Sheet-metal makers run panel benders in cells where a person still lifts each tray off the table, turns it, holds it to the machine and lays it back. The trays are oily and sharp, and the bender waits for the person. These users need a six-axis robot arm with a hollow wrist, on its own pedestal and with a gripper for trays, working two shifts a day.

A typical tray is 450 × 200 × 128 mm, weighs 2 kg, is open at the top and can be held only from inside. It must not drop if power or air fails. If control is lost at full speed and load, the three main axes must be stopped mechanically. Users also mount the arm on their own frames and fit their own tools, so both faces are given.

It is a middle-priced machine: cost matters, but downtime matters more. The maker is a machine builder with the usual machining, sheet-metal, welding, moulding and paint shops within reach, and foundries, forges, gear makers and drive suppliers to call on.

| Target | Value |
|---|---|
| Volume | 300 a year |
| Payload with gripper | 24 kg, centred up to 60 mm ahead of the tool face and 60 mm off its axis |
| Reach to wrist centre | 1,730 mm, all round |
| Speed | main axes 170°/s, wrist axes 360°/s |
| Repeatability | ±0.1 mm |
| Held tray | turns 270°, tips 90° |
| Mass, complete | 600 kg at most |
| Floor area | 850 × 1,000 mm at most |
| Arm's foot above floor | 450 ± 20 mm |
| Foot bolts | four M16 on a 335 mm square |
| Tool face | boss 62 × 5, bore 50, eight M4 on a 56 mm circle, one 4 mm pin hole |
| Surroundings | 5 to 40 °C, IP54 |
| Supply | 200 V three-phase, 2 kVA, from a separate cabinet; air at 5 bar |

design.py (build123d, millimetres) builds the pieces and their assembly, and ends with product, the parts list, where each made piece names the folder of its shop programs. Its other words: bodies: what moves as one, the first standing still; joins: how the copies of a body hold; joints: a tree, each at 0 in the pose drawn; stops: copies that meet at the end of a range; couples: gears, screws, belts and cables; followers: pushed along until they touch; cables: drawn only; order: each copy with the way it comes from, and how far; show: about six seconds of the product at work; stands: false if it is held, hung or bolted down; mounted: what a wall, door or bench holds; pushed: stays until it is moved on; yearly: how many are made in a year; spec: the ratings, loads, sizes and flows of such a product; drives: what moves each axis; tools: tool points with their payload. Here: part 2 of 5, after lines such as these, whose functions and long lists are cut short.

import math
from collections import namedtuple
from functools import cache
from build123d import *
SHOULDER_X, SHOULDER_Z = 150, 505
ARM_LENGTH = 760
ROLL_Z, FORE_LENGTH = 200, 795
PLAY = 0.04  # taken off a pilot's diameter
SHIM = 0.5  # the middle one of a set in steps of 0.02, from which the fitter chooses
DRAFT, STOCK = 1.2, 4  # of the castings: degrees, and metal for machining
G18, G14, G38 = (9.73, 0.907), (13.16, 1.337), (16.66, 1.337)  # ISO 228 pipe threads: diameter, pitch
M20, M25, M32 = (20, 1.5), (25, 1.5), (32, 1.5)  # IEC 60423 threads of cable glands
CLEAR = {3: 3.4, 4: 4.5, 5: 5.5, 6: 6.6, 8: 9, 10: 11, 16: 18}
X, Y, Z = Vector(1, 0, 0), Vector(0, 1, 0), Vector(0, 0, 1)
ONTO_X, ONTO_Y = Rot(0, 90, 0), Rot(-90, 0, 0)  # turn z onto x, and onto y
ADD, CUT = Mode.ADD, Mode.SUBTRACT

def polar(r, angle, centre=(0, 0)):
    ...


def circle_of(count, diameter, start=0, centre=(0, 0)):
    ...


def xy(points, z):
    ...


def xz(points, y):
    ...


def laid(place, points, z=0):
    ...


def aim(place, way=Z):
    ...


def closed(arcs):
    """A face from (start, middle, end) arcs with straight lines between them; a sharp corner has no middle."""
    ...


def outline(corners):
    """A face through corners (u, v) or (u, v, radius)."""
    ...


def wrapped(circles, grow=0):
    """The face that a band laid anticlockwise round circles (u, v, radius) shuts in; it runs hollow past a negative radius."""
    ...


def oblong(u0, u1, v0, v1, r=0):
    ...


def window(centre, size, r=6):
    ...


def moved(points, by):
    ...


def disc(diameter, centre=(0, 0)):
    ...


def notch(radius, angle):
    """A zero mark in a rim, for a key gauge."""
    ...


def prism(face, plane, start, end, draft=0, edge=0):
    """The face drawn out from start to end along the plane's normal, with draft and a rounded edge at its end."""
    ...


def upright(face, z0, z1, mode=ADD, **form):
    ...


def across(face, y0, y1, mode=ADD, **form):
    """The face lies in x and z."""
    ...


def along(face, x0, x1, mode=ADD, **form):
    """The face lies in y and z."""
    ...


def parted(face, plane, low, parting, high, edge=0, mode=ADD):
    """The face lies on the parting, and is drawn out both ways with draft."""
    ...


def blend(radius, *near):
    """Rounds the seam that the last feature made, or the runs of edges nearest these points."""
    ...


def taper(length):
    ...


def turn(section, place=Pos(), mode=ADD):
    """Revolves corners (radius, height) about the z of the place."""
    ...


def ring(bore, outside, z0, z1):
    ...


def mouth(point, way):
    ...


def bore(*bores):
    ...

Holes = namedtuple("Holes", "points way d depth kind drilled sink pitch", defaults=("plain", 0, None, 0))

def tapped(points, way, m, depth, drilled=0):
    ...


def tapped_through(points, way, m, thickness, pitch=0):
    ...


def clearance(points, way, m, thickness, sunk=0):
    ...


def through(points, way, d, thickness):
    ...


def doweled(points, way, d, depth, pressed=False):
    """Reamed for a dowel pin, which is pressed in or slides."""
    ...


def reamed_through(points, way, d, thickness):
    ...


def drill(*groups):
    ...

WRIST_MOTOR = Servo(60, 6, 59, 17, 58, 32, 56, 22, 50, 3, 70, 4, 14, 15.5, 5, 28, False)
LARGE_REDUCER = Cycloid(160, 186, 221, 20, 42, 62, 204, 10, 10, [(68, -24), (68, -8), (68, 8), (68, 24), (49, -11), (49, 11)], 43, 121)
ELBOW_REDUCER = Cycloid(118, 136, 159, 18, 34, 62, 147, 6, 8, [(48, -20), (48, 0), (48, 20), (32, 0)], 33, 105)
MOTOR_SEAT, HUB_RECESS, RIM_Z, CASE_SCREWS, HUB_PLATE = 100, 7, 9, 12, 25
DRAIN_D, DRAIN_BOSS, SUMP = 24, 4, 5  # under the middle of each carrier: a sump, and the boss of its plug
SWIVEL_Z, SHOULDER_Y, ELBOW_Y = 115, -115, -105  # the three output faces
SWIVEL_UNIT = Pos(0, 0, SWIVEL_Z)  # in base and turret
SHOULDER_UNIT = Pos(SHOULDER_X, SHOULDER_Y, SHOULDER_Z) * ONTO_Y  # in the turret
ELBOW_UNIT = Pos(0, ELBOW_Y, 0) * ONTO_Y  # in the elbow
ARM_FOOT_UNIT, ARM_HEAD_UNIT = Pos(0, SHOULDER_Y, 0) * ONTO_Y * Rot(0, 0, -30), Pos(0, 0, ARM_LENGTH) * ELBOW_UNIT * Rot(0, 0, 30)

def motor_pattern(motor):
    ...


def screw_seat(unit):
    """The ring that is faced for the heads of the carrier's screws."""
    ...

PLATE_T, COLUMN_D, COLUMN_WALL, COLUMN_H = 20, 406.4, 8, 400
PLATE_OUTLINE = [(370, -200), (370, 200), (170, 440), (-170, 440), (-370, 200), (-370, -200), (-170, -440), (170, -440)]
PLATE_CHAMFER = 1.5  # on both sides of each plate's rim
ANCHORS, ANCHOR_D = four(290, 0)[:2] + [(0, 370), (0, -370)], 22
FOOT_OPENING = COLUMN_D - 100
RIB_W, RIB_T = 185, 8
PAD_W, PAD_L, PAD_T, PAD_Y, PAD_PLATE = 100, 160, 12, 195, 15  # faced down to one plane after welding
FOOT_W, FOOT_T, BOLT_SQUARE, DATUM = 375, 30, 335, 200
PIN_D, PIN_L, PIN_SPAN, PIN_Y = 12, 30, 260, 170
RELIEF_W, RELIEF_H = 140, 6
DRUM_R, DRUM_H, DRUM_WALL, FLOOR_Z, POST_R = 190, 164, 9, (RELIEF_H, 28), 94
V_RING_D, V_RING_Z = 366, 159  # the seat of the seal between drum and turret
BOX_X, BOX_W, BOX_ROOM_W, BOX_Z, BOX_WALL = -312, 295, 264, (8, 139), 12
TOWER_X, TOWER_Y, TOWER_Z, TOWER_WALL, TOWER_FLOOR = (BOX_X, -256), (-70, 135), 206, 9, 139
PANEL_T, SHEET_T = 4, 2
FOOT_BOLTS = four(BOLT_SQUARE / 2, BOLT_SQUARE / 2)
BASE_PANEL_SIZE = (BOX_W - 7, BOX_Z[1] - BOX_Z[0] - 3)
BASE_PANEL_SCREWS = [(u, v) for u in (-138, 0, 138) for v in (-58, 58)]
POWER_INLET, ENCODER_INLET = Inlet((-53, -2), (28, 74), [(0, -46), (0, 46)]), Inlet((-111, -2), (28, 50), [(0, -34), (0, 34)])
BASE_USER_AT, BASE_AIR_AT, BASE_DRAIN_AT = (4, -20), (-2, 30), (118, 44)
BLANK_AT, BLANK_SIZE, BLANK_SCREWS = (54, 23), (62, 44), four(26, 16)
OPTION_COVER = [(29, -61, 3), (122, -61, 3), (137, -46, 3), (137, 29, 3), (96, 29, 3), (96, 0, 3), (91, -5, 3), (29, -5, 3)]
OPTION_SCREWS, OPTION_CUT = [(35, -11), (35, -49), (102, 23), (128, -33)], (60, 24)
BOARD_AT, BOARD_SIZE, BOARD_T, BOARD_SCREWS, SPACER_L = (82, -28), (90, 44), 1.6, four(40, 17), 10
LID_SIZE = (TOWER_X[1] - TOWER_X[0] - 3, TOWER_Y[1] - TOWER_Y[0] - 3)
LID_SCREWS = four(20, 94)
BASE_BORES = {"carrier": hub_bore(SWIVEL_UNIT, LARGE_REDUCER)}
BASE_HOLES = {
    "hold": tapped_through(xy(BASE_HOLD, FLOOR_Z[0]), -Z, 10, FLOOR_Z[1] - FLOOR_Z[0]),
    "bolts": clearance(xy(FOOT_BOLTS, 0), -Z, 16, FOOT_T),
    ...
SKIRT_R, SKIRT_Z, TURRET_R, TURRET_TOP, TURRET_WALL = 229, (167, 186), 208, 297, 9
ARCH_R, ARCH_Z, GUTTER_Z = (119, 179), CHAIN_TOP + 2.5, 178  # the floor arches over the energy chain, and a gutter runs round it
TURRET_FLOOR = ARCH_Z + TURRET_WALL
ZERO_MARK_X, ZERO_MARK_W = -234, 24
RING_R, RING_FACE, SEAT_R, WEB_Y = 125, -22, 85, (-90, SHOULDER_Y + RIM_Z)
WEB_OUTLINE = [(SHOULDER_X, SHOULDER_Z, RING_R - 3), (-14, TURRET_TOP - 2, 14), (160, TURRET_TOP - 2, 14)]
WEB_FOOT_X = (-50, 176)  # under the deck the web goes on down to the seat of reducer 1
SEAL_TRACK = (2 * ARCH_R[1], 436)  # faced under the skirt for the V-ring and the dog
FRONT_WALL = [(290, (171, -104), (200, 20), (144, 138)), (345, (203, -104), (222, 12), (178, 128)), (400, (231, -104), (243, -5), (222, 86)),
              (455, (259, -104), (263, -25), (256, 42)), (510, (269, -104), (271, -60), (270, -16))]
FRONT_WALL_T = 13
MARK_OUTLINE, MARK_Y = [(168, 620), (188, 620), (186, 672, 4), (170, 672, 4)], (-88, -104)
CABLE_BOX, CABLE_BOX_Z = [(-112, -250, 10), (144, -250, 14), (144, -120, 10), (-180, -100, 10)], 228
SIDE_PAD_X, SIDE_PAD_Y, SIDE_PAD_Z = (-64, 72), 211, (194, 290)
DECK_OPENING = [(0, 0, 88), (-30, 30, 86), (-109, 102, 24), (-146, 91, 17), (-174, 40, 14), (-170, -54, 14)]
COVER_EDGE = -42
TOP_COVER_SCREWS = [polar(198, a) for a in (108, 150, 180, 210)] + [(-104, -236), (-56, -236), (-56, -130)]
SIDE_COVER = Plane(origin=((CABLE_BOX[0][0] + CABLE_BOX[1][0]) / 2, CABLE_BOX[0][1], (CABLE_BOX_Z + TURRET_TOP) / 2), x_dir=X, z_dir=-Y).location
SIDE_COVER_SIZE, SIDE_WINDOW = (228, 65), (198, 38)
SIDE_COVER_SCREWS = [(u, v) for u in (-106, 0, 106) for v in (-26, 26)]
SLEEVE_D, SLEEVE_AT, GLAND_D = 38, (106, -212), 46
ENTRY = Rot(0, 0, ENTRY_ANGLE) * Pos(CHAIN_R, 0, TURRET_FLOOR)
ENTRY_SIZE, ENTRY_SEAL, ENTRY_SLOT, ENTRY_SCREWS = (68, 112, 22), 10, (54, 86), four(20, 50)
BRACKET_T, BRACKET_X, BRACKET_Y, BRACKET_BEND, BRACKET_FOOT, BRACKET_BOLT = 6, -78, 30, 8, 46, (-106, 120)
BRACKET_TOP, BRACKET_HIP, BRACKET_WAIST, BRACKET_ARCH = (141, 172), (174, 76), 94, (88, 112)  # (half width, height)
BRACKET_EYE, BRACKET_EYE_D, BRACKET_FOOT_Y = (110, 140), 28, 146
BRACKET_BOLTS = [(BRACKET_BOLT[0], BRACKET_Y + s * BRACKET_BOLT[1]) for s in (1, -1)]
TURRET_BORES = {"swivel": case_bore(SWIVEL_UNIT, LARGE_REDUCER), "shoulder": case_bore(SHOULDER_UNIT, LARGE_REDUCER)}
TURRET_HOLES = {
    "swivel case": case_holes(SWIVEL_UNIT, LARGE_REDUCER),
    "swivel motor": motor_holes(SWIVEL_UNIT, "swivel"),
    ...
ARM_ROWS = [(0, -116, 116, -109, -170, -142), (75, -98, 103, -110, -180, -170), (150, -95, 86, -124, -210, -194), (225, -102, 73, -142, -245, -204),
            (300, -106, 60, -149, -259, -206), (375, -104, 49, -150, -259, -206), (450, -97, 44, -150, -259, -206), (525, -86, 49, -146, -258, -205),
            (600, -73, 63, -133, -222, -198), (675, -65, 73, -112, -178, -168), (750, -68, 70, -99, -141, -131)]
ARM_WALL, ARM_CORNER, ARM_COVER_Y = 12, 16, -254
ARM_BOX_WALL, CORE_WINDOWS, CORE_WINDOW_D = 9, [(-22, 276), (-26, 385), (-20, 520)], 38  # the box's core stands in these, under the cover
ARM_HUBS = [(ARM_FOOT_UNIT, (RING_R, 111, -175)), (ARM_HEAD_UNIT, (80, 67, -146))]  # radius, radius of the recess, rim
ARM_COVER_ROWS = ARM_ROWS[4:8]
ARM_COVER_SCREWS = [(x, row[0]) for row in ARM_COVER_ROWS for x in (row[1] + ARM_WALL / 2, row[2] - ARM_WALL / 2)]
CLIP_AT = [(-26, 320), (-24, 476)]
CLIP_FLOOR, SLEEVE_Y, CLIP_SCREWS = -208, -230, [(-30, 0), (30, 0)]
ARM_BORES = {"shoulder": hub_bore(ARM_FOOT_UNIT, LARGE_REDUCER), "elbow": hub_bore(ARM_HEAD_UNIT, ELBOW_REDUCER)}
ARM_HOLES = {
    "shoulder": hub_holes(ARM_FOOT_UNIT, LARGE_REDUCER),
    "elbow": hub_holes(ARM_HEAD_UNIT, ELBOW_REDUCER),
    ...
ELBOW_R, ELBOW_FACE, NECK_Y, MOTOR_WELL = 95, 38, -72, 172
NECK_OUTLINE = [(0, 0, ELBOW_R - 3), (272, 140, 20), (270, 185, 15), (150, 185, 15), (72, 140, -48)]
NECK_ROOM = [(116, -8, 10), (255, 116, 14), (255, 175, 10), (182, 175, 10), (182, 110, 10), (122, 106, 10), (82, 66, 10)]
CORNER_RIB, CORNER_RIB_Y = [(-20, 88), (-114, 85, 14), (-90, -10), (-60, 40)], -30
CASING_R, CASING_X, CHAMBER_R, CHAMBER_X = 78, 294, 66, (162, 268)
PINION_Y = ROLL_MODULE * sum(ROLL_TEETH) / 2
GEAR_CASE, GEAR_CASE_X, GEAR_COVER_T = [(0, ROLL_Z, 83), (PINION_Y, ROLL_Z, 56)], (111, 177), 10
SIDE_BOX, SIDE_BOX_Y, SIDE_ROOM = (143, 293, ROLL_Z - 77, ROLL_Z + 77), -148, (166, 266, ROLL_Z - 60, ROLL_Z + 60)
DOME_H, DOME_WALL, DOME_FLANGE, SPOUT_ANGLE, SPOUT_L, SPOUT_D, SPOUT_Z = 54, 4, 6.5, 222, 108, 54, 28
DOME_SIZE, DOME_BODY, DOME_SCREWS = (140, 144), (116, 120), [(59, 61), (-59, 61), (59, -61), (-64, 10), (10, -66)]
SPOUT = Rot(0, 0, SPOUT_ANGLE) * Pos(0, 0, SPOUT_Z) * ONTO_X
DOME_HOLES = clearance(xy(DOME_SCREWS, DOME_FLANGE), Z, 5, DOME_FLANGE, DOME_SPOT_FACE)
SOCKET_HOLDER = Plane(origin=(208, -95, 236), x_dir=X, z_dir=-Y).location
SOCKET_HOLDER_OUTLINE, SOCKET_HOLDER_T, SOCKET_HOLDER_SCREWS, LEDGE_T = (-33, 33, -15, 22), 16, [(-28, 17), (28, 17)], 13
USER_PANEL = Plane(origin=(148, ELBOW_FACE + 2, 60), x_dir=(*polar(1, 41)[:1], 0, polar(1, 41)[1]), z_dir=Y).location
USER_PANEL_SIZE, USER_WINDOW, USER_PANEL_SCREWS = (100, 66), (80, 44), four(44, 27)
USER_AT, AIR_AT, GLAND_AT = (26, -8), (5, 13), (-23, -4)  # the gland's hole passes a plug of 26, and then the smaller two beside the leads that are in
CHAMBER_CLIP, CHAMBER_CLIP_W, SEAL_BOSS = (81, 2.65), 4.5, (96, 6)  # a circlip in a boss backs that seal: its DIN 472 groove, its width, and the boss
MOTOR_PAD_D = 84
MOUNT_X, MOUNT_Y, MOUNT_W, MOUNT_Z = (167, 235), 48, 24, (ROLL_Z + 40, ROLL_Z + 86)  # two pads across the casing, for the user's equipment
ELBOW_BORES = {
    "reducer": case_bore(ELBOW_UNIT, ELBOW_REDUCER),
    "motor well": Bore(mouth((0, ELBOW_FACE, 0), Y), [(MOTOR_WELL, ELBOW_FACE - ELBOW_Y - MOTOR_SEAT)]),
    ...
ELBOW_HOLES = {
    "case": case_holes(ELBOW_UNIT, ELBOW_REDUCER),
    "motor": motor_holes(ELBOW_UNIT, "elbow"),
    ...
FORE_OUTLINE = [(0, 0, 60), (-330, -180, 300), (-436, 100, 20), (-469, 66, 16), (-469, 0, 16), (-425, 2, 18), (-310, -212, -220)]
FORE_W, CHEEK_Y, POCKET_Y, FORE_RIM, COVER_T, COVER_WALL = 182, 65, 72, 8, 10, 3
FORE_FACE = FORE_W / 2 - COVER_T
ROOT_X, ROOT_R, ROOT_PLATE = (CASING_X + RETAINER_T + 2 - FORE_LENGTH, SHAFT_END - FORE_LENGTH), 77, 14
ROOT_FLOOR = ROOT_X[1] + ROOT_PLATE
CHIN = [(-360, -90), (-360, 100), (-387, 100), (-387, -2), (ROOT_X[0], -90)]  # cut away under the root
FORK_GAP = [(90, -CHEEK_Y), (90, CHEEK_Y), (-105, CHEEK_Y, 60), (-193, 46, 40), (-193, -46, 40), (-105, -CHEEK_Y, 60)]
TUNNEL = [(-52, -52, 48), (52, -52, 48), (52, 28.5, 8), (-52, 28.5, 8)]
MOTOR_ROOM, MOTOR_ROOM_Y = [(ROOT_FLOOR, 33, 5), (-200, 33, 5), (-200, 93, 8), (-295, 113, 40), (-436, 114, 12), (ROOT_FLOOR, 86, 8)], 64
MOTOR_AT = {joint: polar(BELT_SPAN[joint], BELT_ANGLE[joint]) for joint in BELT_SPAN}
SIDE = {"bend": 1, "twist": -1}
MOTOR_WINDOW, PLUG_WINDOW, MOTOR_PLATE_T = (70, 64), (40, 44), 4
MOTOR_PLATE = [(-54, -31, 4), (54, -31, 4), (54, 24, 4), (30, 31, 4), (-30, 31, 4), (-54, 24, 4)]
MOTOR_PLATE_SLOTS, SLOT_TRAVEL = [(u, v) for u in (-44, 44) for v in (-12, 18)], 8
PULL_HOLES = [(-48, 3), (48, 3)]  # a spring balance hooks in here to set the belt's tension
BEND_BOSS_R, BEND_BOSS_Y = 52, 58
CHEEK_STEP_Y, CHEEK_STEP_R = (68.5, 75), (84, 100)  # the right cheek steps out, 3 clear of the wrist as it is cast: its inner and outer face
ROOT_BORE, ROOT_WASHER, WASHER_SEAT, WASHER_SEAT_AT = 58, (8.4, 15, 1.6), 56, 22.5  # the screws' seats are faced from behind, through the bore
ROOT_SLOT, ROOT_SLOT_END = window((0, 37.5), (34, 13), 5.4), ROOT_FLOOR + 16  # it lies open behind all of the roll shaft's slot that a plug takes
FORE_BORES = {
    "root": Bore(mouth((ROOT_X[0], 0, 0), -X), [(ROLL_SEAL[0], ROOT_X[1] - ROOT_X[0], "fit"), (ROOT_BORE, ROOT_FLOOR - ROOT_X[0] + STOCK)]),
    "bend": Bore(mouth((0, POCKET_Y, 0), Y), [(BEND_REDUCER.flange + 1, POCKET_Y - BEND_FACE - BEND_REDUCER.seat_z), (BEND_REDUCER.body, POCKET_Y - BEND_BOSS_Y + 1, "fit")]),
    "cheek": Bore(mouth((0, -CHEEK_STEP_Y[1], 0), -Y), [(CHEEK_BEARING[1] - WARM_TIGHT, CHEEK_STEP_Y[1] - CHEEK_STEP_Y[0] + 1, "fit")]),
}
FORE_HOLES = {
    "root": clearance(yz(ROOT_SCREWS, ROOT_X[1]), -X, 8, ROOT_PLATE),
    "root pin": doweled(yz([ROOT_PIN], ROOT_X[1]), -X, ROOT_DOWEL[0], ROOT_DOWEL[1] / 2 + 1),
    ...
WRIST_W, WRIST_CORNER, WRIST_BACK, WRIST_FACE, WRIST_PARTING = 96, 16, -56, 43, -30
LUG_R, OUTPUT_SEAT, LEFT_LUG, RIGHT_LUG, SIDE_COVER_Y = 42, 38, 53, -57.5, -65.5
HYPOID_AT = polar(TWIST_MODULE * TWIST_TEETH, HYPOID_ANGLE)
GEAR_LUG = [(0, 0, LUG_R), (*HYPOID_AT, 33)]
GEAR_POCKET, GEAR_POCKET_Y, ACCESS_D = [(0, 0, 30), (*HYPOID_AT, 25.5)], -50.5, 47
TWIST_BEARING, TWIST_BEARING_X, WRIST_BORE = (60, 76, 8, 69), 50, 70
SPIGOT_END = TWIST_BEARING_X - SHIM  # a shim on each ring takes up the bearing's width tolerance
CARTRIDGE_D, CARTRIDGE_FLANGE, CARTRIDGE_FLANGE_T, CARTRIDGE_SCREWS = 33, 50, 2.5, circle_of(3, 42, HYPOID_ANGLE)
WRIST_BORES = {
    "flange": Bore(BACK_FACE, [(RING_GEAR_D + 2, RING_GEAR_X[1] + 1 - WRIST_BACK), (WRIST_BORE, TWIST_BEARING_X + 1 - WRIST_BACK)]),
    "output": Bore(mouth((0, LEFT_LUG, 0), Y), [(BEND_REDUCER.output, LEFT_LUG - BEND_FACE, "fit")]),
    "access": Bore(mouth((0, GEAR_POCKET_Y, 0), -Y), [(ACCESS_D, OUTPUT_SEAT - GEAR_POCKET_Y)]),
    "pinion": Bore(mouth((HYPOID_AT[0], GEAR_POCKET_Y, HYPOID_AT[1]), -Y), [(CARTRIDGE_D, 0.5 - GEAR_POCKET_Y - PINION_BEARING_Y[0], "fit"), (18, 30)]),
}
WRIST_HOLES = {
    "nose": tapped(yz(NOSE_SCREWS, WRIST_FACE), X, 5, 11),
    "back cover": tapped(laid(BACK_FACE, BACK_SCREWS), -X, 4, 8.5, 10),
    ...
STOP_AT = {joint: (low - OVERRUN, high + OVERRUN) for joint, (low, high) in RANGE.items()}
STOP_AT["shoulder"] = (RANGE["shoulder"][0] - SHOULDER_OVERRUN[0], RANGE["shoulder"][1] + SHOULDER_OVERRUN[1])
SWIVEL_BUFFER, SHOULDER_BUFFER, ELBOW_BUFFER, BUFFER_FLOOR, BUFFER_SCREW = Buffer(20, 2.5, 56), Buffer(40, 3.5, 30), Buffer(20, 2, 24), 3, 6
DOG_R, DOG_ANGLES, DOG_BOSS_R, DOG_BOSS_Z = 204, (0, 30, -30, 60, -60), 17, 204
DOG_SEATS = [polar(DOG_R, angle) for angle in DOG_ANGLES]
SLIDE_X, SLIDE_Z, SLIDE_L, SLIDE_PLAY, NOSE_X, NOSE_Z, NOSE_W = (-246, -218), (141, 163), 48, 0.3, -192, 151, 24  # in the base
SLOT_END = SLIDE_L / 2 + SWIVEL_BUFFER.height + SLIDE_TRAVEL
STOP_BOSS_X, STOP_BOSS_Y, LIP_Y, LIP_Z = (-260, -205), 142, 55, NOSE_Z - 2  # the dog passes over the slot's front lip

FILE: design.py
SLOT_HALF = [(SLIDE_X[0] - SLIDE_PLAY, SLOT_END, 6), (STOP_BOSS_X[1] + 10, SLOT_END), (STOP_BOSS_X[1] + 10, LIP_Y), (SLIDE_X[1] + SLIDE_PLAY, LIP_Y)]
STOP_SLOT = SLOT_HALF + [(x, -y, *r) for x, y, *r in SLOT_HALF[::-1]]
SWIVEL_BUFFERS = [mouth((SLIDE_X[1] - SWIVEL_BUFFER.d / 2, side * SLIDE_L / 2, SLIDE_Z[1] - SWIVEL_BUFFER.d / 2), Y * side) for side in (1, -1)]
KEEPER_AT, KEEPER_SIZE, KEEPER_SCREWS = Pos(-247, 0, DRUM_H), (17, 90), [(-4, -35), (-4, 35)]
# Axes 2 and 3: the links land squarely on buffers that stand on cast blocks.
STRIKE_AT, STRIKE_LEAN = [(-99.5, -175, 200), (ARM_ROWS[2][2], -162, ARM_ROWS[2][0])], (6, 191)  # on the lower arm's rear and front wall, and the way into each
STOP_BLOCK_Y, STOP_BLOCK_STEP = [y - SHOULDER_BUFFER.d / 2 - 1 for _, y, _ in STRIKE_AT], 50  # ahead of its step the block is shorter, and clears the sleeve's cuff
SHOULDER_BUFFERS = [Pos(SHOULDER_X, 0, SHOULDER_Z) * Rot(0, angle, 0) * Pos(point) * Rot(0, 90 - lean, 0) * Pos(0, 0, -SHOULDER_BUFFER.height)
                    for angle, point, lean in zip(STOP_AT["shoulder"], STRIKE_AT, STRIKE_LEAN)]
ELBOW_STOP_ANGLE, ELBOW_STOP_R, ELBOW_STOP_W, ELBOW_STOP_Y = 240, (98, 128), 32, (-132, -74)
ELBOW_STOP = Pos(0, ARM_LENGTH) * Rot(0, 0, ELBOW_STOP_ANGLE)  # in the lower arm's x and z
ELBOW_BUFFERS = [Plane.XZ.location * ELBOW_STOP * Pos(sum(ELBOW_STOP_R) / 2, side * ELBOW_STOP_W / 2, 13.5 - ELBOW_STOP_Y[1]) * Rot(-90 * side, 0, 0) for side in (1, -1)]
LUG_FACE, LUG_Y = ELBOW_STOP_W / 2 + ELBOW_BUFFER.height, -100
ELBOW_LUGS = [Rot(0, 0, ELBOW_STOP_ANGLE - angle) * outline([(76, side * LUG_FACE), (ELBOW_STOP_R[1], side * LUG_FACE, 2), (ELBOW_STOP_R[1], side * (LUG_FACE + 20), 10), (30, side * (LUG_FACE + 46))])
              for angle, side in zip(STOP_AT["elbow"], (1, -1))]
BASE_HOLES["keeper"] = tapped(laid(KEEPER_AT, KEEPER_SCREWS), Z, 4, 10)
TURRET_HOLES["dog"] = tapped(xy(DOG_SEATS, SKIRT_Z[0]), -Z, 16, 23, 27)
TURRET_HOLES |= {f"buffer {k + 1}": tapped([seat.position], aim(seat), BUFFER_SCREW, 11, 13) for k, seat in enumerate(SHOULDER_BUFFERS)}
ARM_HOLES |= {f"buffer {k + 1}": tapped([seat.position], aim(seat), BUFFER_SCREW, 11, 13) for k, seat in enumerate(ELBOW_BUFFERS)}

# ---------------------------------------------------------------- zero marks
# At its zero, axis 1, 2, 3 or 5 takes a gauge pin through a hole in one link into the other; axes 4 and 6 take a key gauge in two notches.
# The pin of axis 1 passes through the stop slide. That of axis 5 goes in from outside, through a boss in cover and cheek that keeps its hole apart from the belt's room.
SWIVEL_ZERO, SHOULDER_ZERO, ELBOW_ZERO, BEND_ZERO = (-228, 0), (28, 150), (0, 87), polar(28.5, 112, HYPOID_AT)  # from each axis
SHOULDER_ZERO_Y, ELBOW_ZERO_Y, ZERO_PIN, SMALL_ZERO_PIN = SHOULDER_Y + HUB_RECESS - 1, (-114, -102), 6, 4
ROLL_ZERO, TWIST_ZERO, NOTCH_L = 270, 90, 6
ZERO_BOSS = moved([(-34, 30), (0, -11), (34, 17)], BEND_ZERO)
BASE_HOLES["zero"] = doweled(xy([SWIVEL_ZERO], SLIDE_Z[0]), Z, ZERO_PIN, 8)
TURRET_HOLES["swivel zero"] = reamed_through(xy([SWIVEL_ZERO], SKIRT_Z[0]), -Z, ZERO_PIN + 0.02, SKIRT_Z[1] + 6 - SKIRT_Z[0])
TURRET_HOLES["shoulder zero"] = reamed_through(xz(moved([SHOULDER_ZERO], (SHOULDER_X, SHOULDER_Z)), MARK_Y[1]), -Y, ZERO_PIN + 0.02, MARK_Y[0] - MARK_Y[1])
ARM_HOLES["shoulder zero"] = doweled(xz([SHOULDER_ZERO], SHOULDER_ZERO_Y), Y, ZERO_PIN, 12)
ARM_HOLES["elbow zero"] = reamed_through(xz(moved([ELBOW_ZERO], (0, ARM_LENGTH)), ELBOW_ZERO_Y[1]), Y, ZERO_PIN + 0.02, ELBOW_ZERO_Y[1] - ELBOW_ZERO_Y[0])
ELBOW_HOLES["zero"] = doweled(xz([ELBOW_ZERO], ELBOW_Y + RIM_Z), -Y, ZERO_PIN, 10)
FORE_HOLES["zero"] = reamed_through(xz([BEND_ZERO], -FORE_FACE), -Y, SMALL_ZERO_PIN + 0.02, FORE_FACE - CHEEK_STEP_Y[0])
SLIDE_HOLES = {"zero": through(xy([SWIVEL_ZERO], SLIDE_Z[1]), Z, ZERO_PIN + 2, SLIDE_Z[1] - SLIDE_Z[0]),
               **{f"buffer {k + 1}": tapped([seat.position], aim(seat), BUFFER_SCREW, 11) for k, seat in enumerate(SWIVEL_BUFFERS)}}

# ---------------------------------------------------------------- gripper; z = 0 is the flange's boss, z points into the wrist
ADAPTER_D, ADAPTER_Z = 86, (-12, 4)
HUB_D, HUB_TOP, HUB_Z, HUB_SCREWS = 164, -3, -60, circle_of(4, 74, 45)
HUB_PIN, HUB_DOWEL = (37, 0), (5, 12)  # the hub goes on one way only
BAR_X, BAR_W, BAR_T, BAR_SCREWS = (-160, 80), 40, 22, [(-62, -11), (-26, 11), (20, -11)]
END_PLATE_T = 12
HOLDER_X, HOLDER_Z, HOLDER_SCREWS = (-208, BAR_X[0] - END_PLATE_T), (-110, -40), [(-12.5, HUB_Z - BAR_T / 2), (12.5, HUB_Z - BAR_T / 2)]
STEM_X, STEM_D, CUP_D, CUP_H = (-190, 62), 14, 80, 30
TRAY_SIZE, TRAY_T, TRAY_BEND, TRAY_Z = (450, 200, 128), 1, 1.5, -308
PORT_Z, PORT_ANGLE, RISER_X, TUBE_Z = -42, -70, -69, -15
HUB_RING, HUB_RING_SEAT = (14, 2), 1.6  # seals the vacuum between hub and bar


# ================================================================ castings
# Each gives the casting as it leaves the sand; stock is the metal on its machined faces.
def hub_seat(place, unit):
    turn(ring(*screw_seat(unit), -HUB_PLATE - DRAIN_BOSS - 1, -HUB_PLATE), place, CUT)


def base_casting(stock=0):
    half = FOOT_W / 2
    side = [(half, -half, 10), (half, -76, 60), (DATUM + STOCK, -15), (DATUM + STOCK, 15), (half, 76, 60)]
    foot = [(v, -u, *r) for u, v, *r in side] + side + [(-v, u, *r) for u, v, *r in side] + [(-half, half, 10)]
    inner = DRUM_R - DRUM_WALL
    post, plate = SWIVEL_Z + HUB_RECESS + stock, SWIVEL_Z - HUB_PLATE - DRAIN_BOSS
    with BuildPart() as base:
        parted(outline(foot), Plane.XY, -stock, BOX_Z[0], FOOT_T)
        relief = outline([(-RELIEF_W / 2 - 14, -RELIEF_H), (RELIEF_W / 2 + 14, -RELIEF_H), (RELIEF_W / 2 - 6, RELIEF_H), (-RELIEF_W / 2 + 6, RELIEF_H)])
        across(relief, -250, 250, CUT)
        along(relief, -250, 250, CUT)
        turn([(0, FOOT_T - 1), (DRUM_R + 6, FOOT_T - 1), (DRUM_R + 6, FOOT_T), (DRUM_R, FOOT_T + 2, 5), (DRUM_R - taper(DRUM_H - FOOT_T), DRUM_H, 2), (0, DRUM_H)])  # drum
        upright(oblong(BOX_X - 20, -120, -BOX_W / 2, BOX_W / 2, 6), *BOX_Z, draft=DRAFT, edge=2.5)  # connector box
        blend(4, (-DRUM_R, 0, BOX_Z[1]))
        upright(oblong(BOX_X - 15, TOWER_X[1], *TOWER_Y, 5), BOX_Z[1] - 4, TOWER_Z + stock, draft=DRAFT)  # battery box
        blend(5)
        along(oblong(-BOX_W, BOX_W, 0, 2 * TOWER_Z), BOX_X - 30, BOX_X - stock, CUT)  # rear face
        turn([(POST_R + 2, FLOOR_Z[1], 6), (inner, FLOOR_Z[1], 6), (inner - 3, DRUM_H + 1), (0, DRUM_H + 1), (0, post), (POST_R, post)], mode=CUT)  # cable room
        turn([(0, -10), (inner - 6, -10), (inner - 8, FLOOR_Z[0], 3), (POST_R - 9, FLOOR_Z[0], 6), (POST_R - 12, plate, 3), (0, plate)], mode=CUT)  # hollow post
        along(oblong(-BOX_ROOM_W / 2, BOX_ROOM_W / 2, BOX_Z[0] + BOX_WALL + 1.5, BOX_Z[1] - BOX_WALL, 8), BOX_X - 10, -DRUM_R - 4, CUT, edge=4)
        for side in (1, -1):
            upright(outline([(-200, 40 * side), (-188, 40 * side), (-172, 84 * side, 150), (-136, side * BOX_ROOM_W / 2, 6), (-200, side * BOX_ROOM_W / 2)]), FOOT_T + 4, BOX_Z[1] - BOX_WALL - 8, CUT)
        along(oblong(-85, 85, FLOOR_Z[1] + 1, 105, 12), -DRUM_R - 8, -140, CUT)  # cable window
        upright(oblong(TOWER_X[0] + TOWER_WALL, TOWER_X[1] - TOWER_WALL, TOWER_Y[0] + 15, TOWER_Y[1] - 15, 8), TOWER_Z + 10, TOWER_FLOOR, CUT, edge=2)
        upright(oblong(*STOP_BOSS_X, -STOP_BOSS_Y, STOP_BOSS_Y, 6), BOX_Z[1] - 2, DRUM_H, draft=DRAFT, edge=1.5)  # boss of the stop slide
        upright(oblong(SLIDE_X[0] + 3, STOP_BOSS_X[1] + 10, 4 - SLOT_END, SLOT_END - 4, 6), DRUM_H + 1, LIP_Z, CUT, draft=DRAFT)
    return base.part


def make_base():
    with BuildPart() as base:
        add(base_casting())
        upright(oblong(-2 * DATUM, DATUM, -DATUM, DATUM), 0, TOWER_Z, Mode.INTERSECT)  # three datum faces
        hub_seat(SWIVEL_UNIT, LARGE_REDUCER)
        turn(ring(V_RING_D, 2 * DRUM_R + 4, V_RING_Z, DRUM_H + 1), mode=CUT)
        upright(outline(STOP_SLOT), SLIDE_Z[0], DRUM_H + 1, CUT)
        bore(*BASE_BORES.values())
        drill(*BASE_HOLES.values())
    return base.part


def front_wall_section(z, *points):
    outer = [Vector(x, y, z) for x, y in points]
    inner = [p + (Vector(-60, -20, z) - p).normalized() * FRONT_WALL_T for p in outer]
    inner[0] = outer[0] - X * FRONT_WALL_T
    tip = (outer[2] + inner[2]) / 2 + (outer[2] - inner[2]).normalized().cross(-Z) * (FRONT_WALL_T * 0.4)
    return Face(Wire([Edge.make_three_point_arc(*outer), Edge.make_three_point_arc(outer[2], tip, inner[2]), Edge.make_three_point_arc(*inner[::-1]), Edge.make_line(inner[0], outer[0])]))


def stop_block():
    """The outline of the block that carries both buffers of the shoulder, from the deck up."""
    (a, b), (c, d) = [[(seat * Pos(u, 0)).position for u in ends] for seat, ends in zip(SHOULDER_BUFFERS, ((-23, 23), (-23, 38)))]
    return outline([(a.X, d.Z), (a.X, a.Z), (b.X, b.Z), (c.X, c.Z), (d.X, d.Z)])


def turret_casting(stock=0):
    rim, face, seat = RIM_Z - stock, RING_FACE - SHOULDER_Y, MOTOR_SEAT + stock
    inner, ceiling = TURRET_R - TURRET_WALL, TURRET_TOP - TURRET_WALL
    with BuildPart() as turret:
        turn([(0, SWIVEL_Z + rim), (ARCH_R[0], SWIVEL_Z + rim), (ARCH_R[0], ARCH_Z, 4), (ARCH_R[1], ARCH_Z, 4), (ARCH_R[1], SKIRT_Z[0]), (SKIRT_R, SKIRT_Z[0]), (SKIRT_R - 0.5, SKIRT_Z[1] - 1, 3),
              (TURRET_R + 1.5, SKIRT_Z[1] + 2, 6), (TURRET_R - 1, TURRET_TOP), (0, TURRET_TOP)])  # seat of reducer 1, arch, skirt and drum
        upright(outline(CABLE_BOX), TURRET_TOP, CABLE_BOX_Z, edge=6)
        blend(8)
        across(oblong(*SIDE_PAD_X, *SIDE_PAD_Z, 12), ARCH_R[1] + 4, SIDE_PAD_Y, edge=3)
        blend(5)
        across(oblong(-26, 34, 214, 272, 8), SIDE_PAD_Y - 4, SIDE_PAD_Y + 5, CUT)
        along(oblong(-27, 27, 225, 268, 10), TURRET_R - 8, TURRET_R + 4, edge=2)  # pad for the type plate
        blend(3)
        upright(oblong(ZERO_MARK_X - STOCK, -TURRET_R + 4, -ZERO_MARK_W / 2, ZERO_MARK_W / 2, 2), SKIRT_Z[0], SKIRT_Z[1] + 6, draft=DRAFT)  # zero mark
        turn([(SEAT_R, TURRET_FLOOR), (ARCH_R[1] + TURRET_WALL, TURRET_FLOOR, 10), (ARCH_R[1] + TURRET_WALL, GUTTER_Z, 5), (inner, GUTTER_Z, 5), (inner - 1, ceiling - 14), (inner - 10, ceiling - 6), (inner - 10, ceiling, 3),
              (0, ceiling), (0, SWIVEL_Z + seat), (SEAT_R, SWIVEL_Z + seat)], mode=CUT)  # cable trough
        add(prism(window((0, 0), ENTRY_SLOT, 10), Plane(ENTRY), 1, -TURRET_WALL - 1), mode=CUT)
        upright(outline([(-98, -236, 8), (132, -236, 8), (132, -130, 8), (-140, -125, 8)]), CABLE_BOX_Z + TURRET_WALL, ceiling - 0.5, CUT)
        for centre in BRACKET_BOLTS:
            upright(disc(28, centre), TURRET_TOP - 1, TURRET_TOP - 32, edge=5)
        for centre in TOP_COVER_SCREWS[4:]:
            upright(disc(15, centre), TURRET_TOP - 1, TURRET_TOP - 17, edge=3)
        upright(wrapped(DECK_OPENING), ceiling - 20, TURRET_TOP + 5, CUT)
        upright(disc(GLAND_D, SLEEVE_AT), ceiling - 5, TURRET_TOP + 1, CUT)
        across(window((SIDE_COVER.position.X, SIDE_COVER.position.Z), SIDE_WINDOW, 10), -225, -260, CUT)
        across(wrapped(WEB_OUTLINE), WEB_Y[0], WEB_Y[1] + 1)
        across(oblong(*WEB_FOOT_X, TURRET_FLOOR - 4, ceiling + 2), WEB_Y[0], WEB_Y[1] + 1)
        across(stop_block(), WEB_Y[1] + 2, STOP_BLOCK_Y[1])
        across(stop_block().split(Plane.YZ.offset(STOP_BLOCK_STEP), Keep.BOTTOM), STOP_BLOCK_Y[1], STOP_BLOCK_Y[0])
        for angle in DOG_ANGLES:  # each boss is tied to the arch
            boss = wrapped([(DOG_R, 0, DOG_BOSS_R), *[(ARCH_R[1] + 7, side * (DOG_BOSS_R - 6), 6) for side in (1, -1)]])
            upright(Rot(0, 0, angle) * boss, SKIRT_Z[0] + 2, DOG_BOSS_Z, draft=DRAFT, edge=4)
        if stock:
            turn([(SEAL_TRACK[0] / 2, SKIRT_Z[0]), (SEAL_TRACK[0] / 2, SKIRT_Z[0] - stock), (SEAL_TRACK[1] / 2 - 1, SKIRT_Z[0] - stock), (SEAL_TRACK[1] / 2, SKIRT_Z[0])])
        turn([(0, rim), (RING_R, rim), (RING_R, face, 4), (SEAT_R + 2, face, 3), (SEAT_R, seat), (0, seat)], SHOULDER_UNIT)  # shoulder ring
        blend(8, (90, WEB_Y[0], 395))
        loft([front_wall_section(*row) for row in FRONT_WALL])
        across(outline(MARK_OUTLINE), *MARK_Y)
    return turret.part


def make_turret():
    with BuildPart() as turret:
        add(turret_casting())
        along(disc(4 * ZERO_MARK_W, (0, SKIRT_Z[1])), ZERO_MARK_X, ZERO_MARK_X - 10, CUT)
        bore(*TURRET_BORES.values())
        drill(*TURRET_HOLES.values())
    return turret.part


def arm_section(z, rear, front, inner, outer, corner):
    """The inner face falls away from the parting on both sides."""
    return Pos(0, 0, z) * outline([(rear, outer, 3), (front, outer, 3), (front, inner - taper(front), corner), (0, inner), (rear, inner - taper(rear), corner)])


def arm_casting(stock=0):
    plate = -HUB_PLATE - DRAIN_BOSS
    with BuildPart() as hollow:
        loft([arm_section(z, rear + ARM_BOX_WALL, front - ARM_BOX_WALL, inner - ARM_BOX_WALL, floor + ARM_BOX_WALL, 8) for z, rear, front, inner, _, floor in ARM_ROWS[1:-1]])
        across(disc(2 * RING_R), SHOULDER_Y, ARM_COVER_Y, CUT)
    with BuildPart() as arm:
        loft([arm_section(*row[:5], ARM_CORNER) for row in ARM_ROWS])
        across(ELBOW_STOP * oblong(*ELBOW_STOP_R, -ELBOW_STOP_W / 2, ELBOW_STOP_W / 2, 2), *ELBOW_STOP_Y)
        across(wrapped([(SHOULDER_ZERO[0], RING_R - 8, 14), (*SHOULDER_ZERO, 10)]), ARM_ROWS[2][3] - 8, SHOULDER_ZERO_Y)
        across(wrapped([(0, ARM_LENGTH + ELBOW_ZERO[1] - 14, 12), (0, ARM_LENGTH + ELBOW_ZERO[1], 8)]), *ELBOW_ZERO_Y)
        for place, (r, _, rim) in ARM_HUBS:
            turn([(0, HUB_RECESS + stock), (r, HUB_RECESS + stock), (r, rim - place.position.Y, 6), (0, rim - place.position.Y)], place)
        loft([arm_section(z, rear + ARM_WALL, front - ARM_WALL, floor, -280, 8) for z, rear, front, _, _, floor in ARM_ROWS], mode=CUT)  # cable channel
        for place, (_, r, _) in ARM_HUBS:
            turn([(0, plate), (r - 2, plate, 5), (r - 1, -52), (r - 4, -120), (0, -120)], place, CUT)
            turn([(0, plate), (r - 8, plate), (r - 6, -12), (0, -12)], place)
        add(hollow.part, mode=CUT)
        for centre in CORE_WINDOWS:
            across(disc(CORE_WINDOW_D, centre), CLIP_FLOOR + 20, CLIP_FLOOR - 5, CUT)
        for x, z in CLIP_AT:
            across(oblong(x - 40, x + 40, z - 10, z + 10, 8), CLIP_FLOOR + 6, CLIP_FLOOR)
        across(oblong(-150, 150, 200, 600), ARM_COVER_Y - stock, -300, CUT)  # seat of the cover
    return arm.part


def make_lower_arm():
    with BuildPart() as arm:
        add(arm_casting())
        hub_seat(ARM_FOOT_UNIT, LARGE_REDUCER)
        hub_seat(ARM_HEAD_UNIT, ELBOW_REDUCER)
        bore(*ARM_BORES.values())
        drill(*ARM_HOLES.values())
    return arm.part


def mount_pad(x):
    r, end = MOUNT_W / 2, MOUNT_Y + MOUNT_W / 2
    return outline([(x - r - taper(end), 0), (x - r, -end, r - 1), (x + r, -end, r - 1), (x + r + taper(end), 0), (x + r, end, r - 1), (x - r, end, r - 1)])


def elbow_casting(stock=0):
    with BuildPart() as elbow:
        turn([(0, RIM_Z - stock), (ELBOW_R - taper(ELBOW_Y + RIM_Z - stock), RIM_Z - stock), (ELBOW_R, -ELBOW_Y), (ELBOW_R - taper(ELBOW_FACE), ELBOW_FACE - ELBOW_Y, 3), (0, ELBOW_FACE - ELBOW_Y)], ELBOW_UNIT)  # ring
        parted(wrapped(NECK_OUTLINE), Plane.XZ, 1 - ELBOW_FACE, 0, -NECK_Y, 9)
        blend(8)
        across(outline(CORNER_RIB), 0, CORNER_RIB_Y, draft=DRAFT, edge=6)
        for lug in ELBOW_LUGS:
            across(lug, NECK_Y + 8, LUG_Y)
        turn([(0, 130), (CASING_R, 130), (CASING_R, CASING_X + stock), (0, CASING_X + stock)], Pos(0, 0, ROLL_Z) * ONTO_X)  # roll casing
        along(wrapped(GEAR_CASE), GEAR_CASE_X[0] - stock, GEAR_CASE_X[1] - 1, edge=7)
        along(disc(MOTOR_PAD_D, (PINION_Y, ROLL_Z)), GEAR_CASE_X[1] - 8, GEAR_CASE_X[1] + stock)
        across(oblong(*SIDE_BOX, 18), 0, SIDE_BOX_Y - stock, draft=DRAFT)
        blend(8, (215, NECK_Y, SIDE_BOX[2]))
        for x in MOUNT_X:
            upright(mount_pad(x), MOUNT_Z[0], MOUNT_Z[1] + stock / 2)
        add(prism(window((0, 0), [v + 1 for v in USER_PANEL_SIZE]), Plane(USER_PANEL), -14, stock, DRAFT))
        across(outline(NECK_ROOM), ELBOW_FACE - 12, NECK_Y + 9, CUT)
        turn([(0, CHAMBER_X[0]), (CHAMBER_R, CHAMBER_X[0], 6), (CHAMBER_R, CHAMBER_X[1], 4), (0, CHAMBER_X[1])], Pos(0, 0, ROLL_Z) * ONTO_X, CUT)
        across(oblong(*SIDE_ROOM, 12), -10, SIDE_BOX_Y - 10, CUT)
        along(disc(SEAL_BOSS[0], (0, ROLL_Z)), CHAMBER_X[0] - 1, CHAMBER_X[0] + SEAL_BOSS[1], edge=1.5)
        add(prism(window((0, 0), USER_WINDOW, 10), Plane(USER_PANEL), -30, 10), mode=CUT)
        add(prism(oblong(SIDE_ROOM[0] - 3, SIDE_ROOM[1] + 3, SIDE_ROOM[3] - 14, SIDE_ROOM[3] + 3, 6), Plane.XZ.offset(-SOCKET_HOLDER.position.Y), -LEDGE_T, 0))  # ledge for the socket holder
    return elbow.part


def make_elbow_housing():
    with BuildPart() as elbow:
        add(elbow_casting())
        across(disc(2 * ELBOW_R + 4), ELBOW_Y + RIM_Z, LUG_Y - 1, CUT)  # the rim is faced across the lugs' roots
        bore(*ELBOW_BORES.values())
        along(disc(CHAMBER_CLIP[0], (0, ROLL_Z)), CHAMBER_X[0], CHAMBER_X[0] + CHAMBER_CLIP[1], CUT)
        drill(*ELBOW_HOLES.values())
    return elbow.part


def dome_casting(stock=0):
    with BuildPart() as dome:
        upright(window((0, 0), [v + 2 * taper(stock) for v in DOME_SIZE], 14), -stock, DOME_FLANGE, draft=DRAFT, edge=1.5)
        upright(window((0, 0), DOME_BODY, 40), 1, DOME_H + 2, draft=6, edge=20)
        turn([(0, 20), (SPOUT_D / 2, 20), (SPOUT_D / 2, SPOUT_L), (0, SPOUT_L)], SPOUT)
        blend(2, (DOME_BODY[0] / 2, 0, DOME_FLANGE))
        room = window((0, 0), [v - 2 * DOME_WALL for v in DOME_BODY], 40 - DOME_WALL)
        upright(room, 1, DOME_H + 2 - DOME_WALL, CUT, draft=6, edge=20 - DOME_WALL)
        upright(room, -5, 1, CUT)
        turn([(0, 10), (GLAND_D / 2, 10), (GLAND_D / 2, SPOUT_L + 1), (0, SPOUT_L + 1)], SPOUT, CUT)
    return dome.part


def make_cable_dome():
    with BuildPart() as dome:
        add(dome_casting())
        drill(DOME_HOLES)
    return dome.part


def right_pocket():
    """The deep part of the right belt pocket, which ends at the cheek's step."""
    pocket = wrapped(FORE_OUTLINE, -FORE_RIM).intersect(oblong(2 * ROOT_FLOOR, -CHEEK_STEP_R[1], -200, 200))[0]
    return pocket.fillet_2d(7.5, pocket.vertices().group_by(Axis.X)[-1])


def zero_boss():
    return outline([ZERO_BOSS[0], (*ZERO_BOSS[1], 7), ZERO_BOSS[2]])

def right_room(rim):
    """The right belt's room within that rim, less the boss of the zero hole."""
    room = wrapped(FORE_OUTLINE, -rim).cut(zero_boss()).face()
    corners = [room.vertices().sort_by_distance((*end, 0))[0] for end in (ZERO_BOSS[0], ZERO_BOSS[2])]
    return room.fillet_2d(7.5, corners)


def cheek_step():
    return wrapped(FORE_OUTLINE, -2).intersect(oblong(-CHEEK_STEP_R[1] - 12, 100, -100, 100))[0].cut(right_pocket()).face()


def forearm_casting(stock=0):
    with BuildPart() as chin:
        turn([(0, ROOT_X[0] - stock), (ROOT_R, ROOT_X[0] - stock), (ROOT_R, -380), (0, -380)], ONTO_X)
        upright(oblong(-500, -360, -90, 90), 60, 90, CUT)
        for side in (1, -1):
            across(outline(CHIN), side * 90, 0, CUT, draft=DRAFT)
    with BuildPart() as forearm:
        for side in (1, -1):
            across(wrapped(FORE_OUTLINE, FORE_FACE * math.tan(math.radians(DRAFT))), 0, side * (FORE_FACE + stock), draft=DRAFT)
        add(chin.part)
        turn([(0, ROOT_X[0] - stock), (ROOT_R, ROOT_X[0] - stock), (ROOT_R, ROOT_X[1]), (0, ROOT_X[1])], ONTO_X)
        upright(outline(FORK_GAP), -100, 150, CUT)
        along(outline(TUNNEL), ROOT_FLOOR, -120, CUT)
        across(outline(MOTOR_ROOM), -MOTOR_ROOM_Y, MOTOR_ROOM_Y, CUT)
        across(disc(2 * BEND_BOSS_R), BEND_BOSS_Y, CHEEK_Y + 1)
        for joint, side in SIDE.items():
            across(wrapped(FORE_OUTLINE, -FORE_RIM - stock / 2), side * 100, side * (POCKET_Y + stock), CUT, edge=stock * 0.6)  # belt pocket
            across(window(MOTOR_AT[joint], MOTOR_WINDOW, 3), side * 50, side * 90, CUT)
            across(window(MOTOR_AT[joint], PLUG_WINDOW), -side * 50, -side * 90, CUT)
        across(cheek_step(), -CHEEK_STEP_Y[0], -CHEEK_STEP_Y[1] - stock)
        across(wrapped(FORE_OUTLINE, -2).intersect(window(BEND_ZERO, (90, 50), 0))[0].cut(right_room(FORE_RIM)).face(), -CHEEK_STEP_Y[1], -FORE_FACE - stock)  # boss of the zero hole
        across(disc(2 * CHEEK_STEP_R[0]), -CHEEK_Y + 10, -CHEEK_STEP_Y[0], CUT)
        if stock:
            along(wrapped([(side * WASHER_SEAT_AT, 0, WASHER_SEAT / 2 - 0.5) for side in (1, -1)]), ROOT_FLOOR - 1, ROOT_FLOOR + stock / 2)  # under the washers
    return forearm.part


def make_forearm():
    with BuildPart() as forearm:
        add(forearm_casting())
        bore(*FORE_BORES.values())
        along(ROOT_SLOT, ROOT_X[1], ROOT_SLOT_END, CUT)
        along(notch(ROOT_R, ROLL_ZERO), ROOT_X[0], ROOT_X[0] + NOTCH_L, CUT)
        drill(*FORE_HOLES.values())
    return forearm.part


def wrist_casting(stock=0):
    back, half = WRIST_BACK - stock, WRIST_W / 2
    side = [(-half, half + taper(WRIST_PARTING) - taper(half + WRIST_PARTING), WRIST_CORNER), (WRIST_PARTING, half + taper(WRIST_PARTING)), (half, half - taper(half), WRIST_CORNER)]
    with BuildPart() as wrist:
        across(wrapped(GEAR_LUG, taper(RIGHT_LUG - WRIST_PARTING)), WRIST_PARTING, RIGHT_LUG - stock, draft=DRAFT)
        across(oblong(-90, back, -90, 90), -half, 0, CUT)  # room for the back cover
        along(outline(side + [(y, -z, *r) for y, z, *r in side[::-1]]), back, WRIST_FACE + stock)
        across(disc(2 * LUG_R), 30, LEFT_LUG + stock, draft=DRAFT)
        blend(3)
        along(disc(TWIST_BEARING[1] - PLAY + 2 * stock), WRIST_FACE - 1, SPIGOT_END + stock)  # spigot that clamps the flange's bearing
    return wrist.part


def make_wrist_housing():
    with BuildPart() as wrist:
        add(wrist_casting())
        across(wrapped(GEAR_POCKET), GEAR_POCKET_Y, RIGHT_LUG, CUT)
        bore(*WRIST_BORES.values())
        drill(*WRIST_HOLES.values())
    return wrist.part


# ================================================================ plate and sheet; z = 0 is the side that lies on the casting
DECK_HOLES, ANCHOR_HOLES = tapped_through(xy(FOOT_BOLTS, PLATE_T), Z, 16, PLATE_T), through(xy(ANCHORS, PLATE_T), Z, ANCHOR_D, PLATE_T)
PAD_BOLT, PAD_PIN = (0, BOLT_SQUARE / 2 - PAD_Y), Holes(xy([(0, PIN_SPAN / 2 - PAD_Y)], PAD_T), Z, PIN_D - 0.03, PAD_T, "ream through", PAD_T)
BASE_PANEL_HOLES = {
    "plugs": tapped_through(xy([p for inlet in (POWER_INLET, ENCODER_INLET) for p in moved(inlet.screws, inlet.at)], PANEL_T), Z, 4, PANEL_T),
    "option": tapped_through(xy(OPTION_SCREWS, PANEL_T), Z, 4, PANEL_T),
    "drain": tapped_through(xy([BASE_DRAIN_AT], PANEL_T), Z, G14[0], PANEL_T, G14[1]),
    "blank": tapped_through(xy(moved(BLANK_SCREWS, BLANK_AT), PANEL_T), Z, 4, PANEL_T),
    "board": tapped_through(xy(moved(BOARD_SCREWS, BOARD_AT), 0), -Z, 3, PANEL_T),
    "user": tapped_through(xy([BASE_USER_AT], PANEL_T), Z, M25[0], PANEL_T, M25[1]),
    "air": tapped_through(xy([BASE_AIR_AT], PANEL_T), Z, G38[0], PANEL_T, G38[1]),
}
USER_PANEL_HOLES = {
    "user": tapped_through(xy([USER_AT], PANEL_T), Z, M25[0], PANEL_T, M25[1]),
    "gland": tapped_through(xy([GLAND_AT], PANEL_T), Z, M32[0], PANEL_T, M32[1]),
    "air": tapped_through(xy([AIR_AT], PANEL_T), Z, G38[0], PANEL_T, G38[1]),
}
MOTOR_PLATE_HOLES = tapped_through(xy(motor_pattern(WRIST_MOTOR), 0), -Z, WRIST_MOTOR.screw, MOTOR_PLATE_T)
BRACKET_HOLES = clearance(xy([(x - BRACKET_X, y - BRACKET_Y) for x, y in BRACKET_BOLTS], BRACKET_T), Z, 10, BRACKET_T)


def screw_holes(points, m):
    with Locations(*points):
        Circle(CLEAR[m] / 2, mode=CUT)


def pedestal_plate():
    with BuildPart() as plate:
        upright(outline(PLATE_OUTLINE), 0, PLATE_T)
        chamfer(plate.edges().filter_by(Plane.XY), PLATE_CHAMFER)
    return plate.part


def make_pedestal_top():
    with BuildPart() as plate:
        add(pedestal_plate())
        drill(DECK_HOLES)
    return plate.part


def make_pedestal_foot():
    with BuildPart() as plate:
        add(pedestal_plate())
        upright(disc(FOOT_OPENING), 0, PLATE_T, CUT)
        drill(ANCHOR_HOLES)
    return plate.part


def make_pedestal_column():
    with BuildPart() as column:
        turn(ring(COLUMN_D - 2 * COLUMN_WALL, COLUMN_D, 0, COLUMN_H))
    return column.part


def make_pedestal_rib():
    snipe = 20  # clears the column's welds
    with BuildPart() as rib:
        upright(outline([(snipe, 0), (RIB_W, 0), (RIB_W, COLUMN_H), (snipe, COLUMN_H), (0, COLUMN_H - snipe), (0, snipe)]), 0, RIB_T)
    return rib.part


def make_foot_pad():
    with BuildPart() as pad:
        with BuildSketch():
            RectangleRounded(PAD_W, PAD_L, 2)
            with Locations(PAD_BOLT):
                Circle(11.5, mode=CUT)
        extrude(amount=PAD_T)
        drill(PAD_PIN)
    return pad.part


def make_connector_plate():
    with BuildPart() as plate:
        with BuildSketch():
            RectangleRounded(*BASE_PANEL_SIZE, 4)
            screw_holes(BASE_PANEL_SCREWS, 5)
            for centre, size in (POWER_INLET[:2], ENCODER_INLET[:2], (BLANK_AT, (40, 24)), (BOARD_AT, OPTION_CUT)):
                with Locations(centre):
                    RectangleRounded(*size, 3, mode=CUT)
        extrude(amount=PANEL_T)
        drill(*BASE_PANEL_HOLES.values())
    return plate.part


def cover_plate(size, screws, m):
    with BuildPart() as plate:
        with BuildSketch():
            RectangleRounded(*size, 4)
            screw_holes(screws, m)
        extrude(amount=SHEET_T)
    return plate.part


def make_blanking_plate():
    return cover_plate(BLANK_SIZE, BLANK_SCREWS, 4)


def make_option_cover():
    with BuildPart() as cover:
        with BuildSketch():
            add(outline(OPTION_COVER))
            screw_holes(OPTION_SCREWS, 4)
        extrude(amount=SHEET_T)
    return cover.part


def make_battery_lid():
    return cover_plate(LID_SIZE, LID_SCREWS, 4)


def make_turret_side_cover():
    return cover_plate(SIDE_COVER_SIZE, SIDE_COVER_SCREWS, 5)


def make_turret_top_cover():
    with BuildPart() as cover:
        with BuildSketch():
            Circle(TURRET_R - 1)
            add(outline(CABLE_BOX))
            add(outline([(COVER_EDGE, 300), (COVER_EDGE, 48), (-82, 8, 6), (-82, -8, 6), (COVER_EDGE, -48), (COVER_EDGE, -300), (300, -300), (300, 300)]), mode=CUT)  # round motor 1
            screw_holes(TOP_COVER_SCREWS, 5)
            screw_holes(BRACKET_BOLTS, 10)
        extrude(amount=SHEET_T)
    return cover.part


def bracket_outline(foot):
    """The bracket from the front, down to the height foot."""
    (top, high), (hip, low), (arch, crown) = BRACKET_TOP, BRACKET_HIP, BRACKET_ARCH
    right = [(arch, crown, 26), (arch, foot), (hip, foot), (hip, low, 10), (top, BRACKET_WAIST, 16), (top, high, 6)]
    face = outline(right + [(-u, *rest) for u, *rest in right[::-1]])
    return face.cut(*[disc(BRACKET_EYE_D, (s * BRACKET_EYE[0], BRACKET_EYE[1])) for s in (1, -1)]).face()


def bracket_foot(side):
    """A foot from above, from the end of its bend."""
    start = -BRACKET_T - BRACKET_BEND
    return outline([(start, side * BRACKET_ARCH[0]), (start, side * BRACKET_HIP[0]), (start - 16, side * BRACKET_HIP[0], 4), (-BRACKET_FOOT, side * BRACKET_FOOT_Y, 4), (-BRACKET_FOOT, side * BRACKET_ARCH[0], 4)])


def bend_section(centre, radius, thickness, start):
    """A quarter ring about centre, from the angle start."""
    arc = [[Vector(*polar(r, start + a, centre)) for a in (0, 45, 90)] for r in (radius + thickness, radius)]
    return closed([tuple(arc[0]), tuple(arc[1][::-1])])


def make_lifting_bracket():
    outer = BRACKET_T + BRACKET_BEND
    with BuildPart() as bracket:
        along(bracket_outline(outer), -BRACKET_T, 0)
        for side in (1, -1):
            across(bend_section((-outer, outer), BRACKET_BEND, BRACKET_T, 270), side * BRACKET_ARCH[0], side * BRACKET_HIP[0])
            upright(bracket_foot(side), 0, BRACKET_T)
        drill(BRACKET_HOLES)
    return bracket.part


def make_arm_cover():
    ends = (ARM_COVER_ROWS[0][0] - 45, ARM_COVER_ROWS[-1][0] + 14)
    with BuildPart() as cover:
        with BuildSketch():
            rear = [(row[1] + 1, row[0], 300) for row in ARM_COVER_ROWS[:-1]]
            front = [(row[2] - 1, row[0], 300) for row in ARM_COVER_ROWS[:-1]]
            first, last = ARM_COVER_ROWS[0], ARM_COVER_ROWS[-1]
            add(outline([(first[1] + 2, ends[0], 5), (first[2] + 7, ends[0], 5), *front, (last[2] + 1, ends[1], 5), (last[1] + 1, ends[1], 5), *rear[::-1]]))
            screw_holes(ARM_COVER_SCREWS, 5)
        extrude(amount=SHEET_T)
    return cover.part


def make_user_panel():
    with BuildPart() as panel:
        with BuildSketch():
            RectangleRounded(*USER_PANEL_SIZE, 6)
            screw_holes(USER_PANEL_SCREWS, 4)
        extrude(amount=PANEL_T)
        drill(*USER_PANEL_HOLES.values())
    return panel.part


def make_motor_plate():
    with BuildPart() as plate:
        with BuildSketch():
            add(outline(MOTOR_PLATE))
            Circle(WRIST_MOTOR.pilot / 2 + 0.15, mode=CUT)
            with Locations(*MOTOR_PLATE_SLOTS):  # the belt is tightened in these
                SlotCenterToCenter(SLOT_TRAVEL, CLEAR[4], mode=CUT)
            screw_holes(PULL_HOLES, 4)
        extrude(amount=MOTOR_PLATE_T)
        drill(MOTOR_PLATE_HOLES)
    return plate.part


def make_slide_keeper():
    return cover_plate(KEEPER_SIZE, KEEPER_SCREWS, 4)


def make_cartridge_shim():
    with BuildPart() as shim:
        with BuildSketch():
            Circle(CARTRIDGE_FLANGE / 2)
            Circle(CARTRIDGE_D / 2 + 0.6, mode=CUT)
            screw_holes(CARTRIDGE_SCREWS, 3)
        extrude(amount=SHIM)
    return shim.part


def make_tray():
    length, width, height = TRAY_SIZE
    outer = TRAY_T + TRAY_BEND
    with BuildPart() as tray:
        upright(window((0, 0), (length - 2 * outer, width - 2 * outer), 0), 0, TRAY_T)
        for draw, half, span in ((across, length / 2, width / 2 - outer), (along, width / 2, length / 2 - outer)):
            for side, start in ((1, 270), (-1, 180)):
                draw(bend_section((side * (half - outer), outer), TRAY_BEND, TRAY_T, start), -span, span)
                draw(oblong(side * (half - TRAY_T), side * half, outer, height), -span, span)
    return tray.part


def make_backup_board():
    with BuildPart() as board:
        with BuildSketch():
            Rectangle(*BOARD_SIZE)
            with Locations(*BOARD_SCREWS):
                Circle(1.6, mode=CUT)
        extrude(amount=BOARD_T)
    return board.part
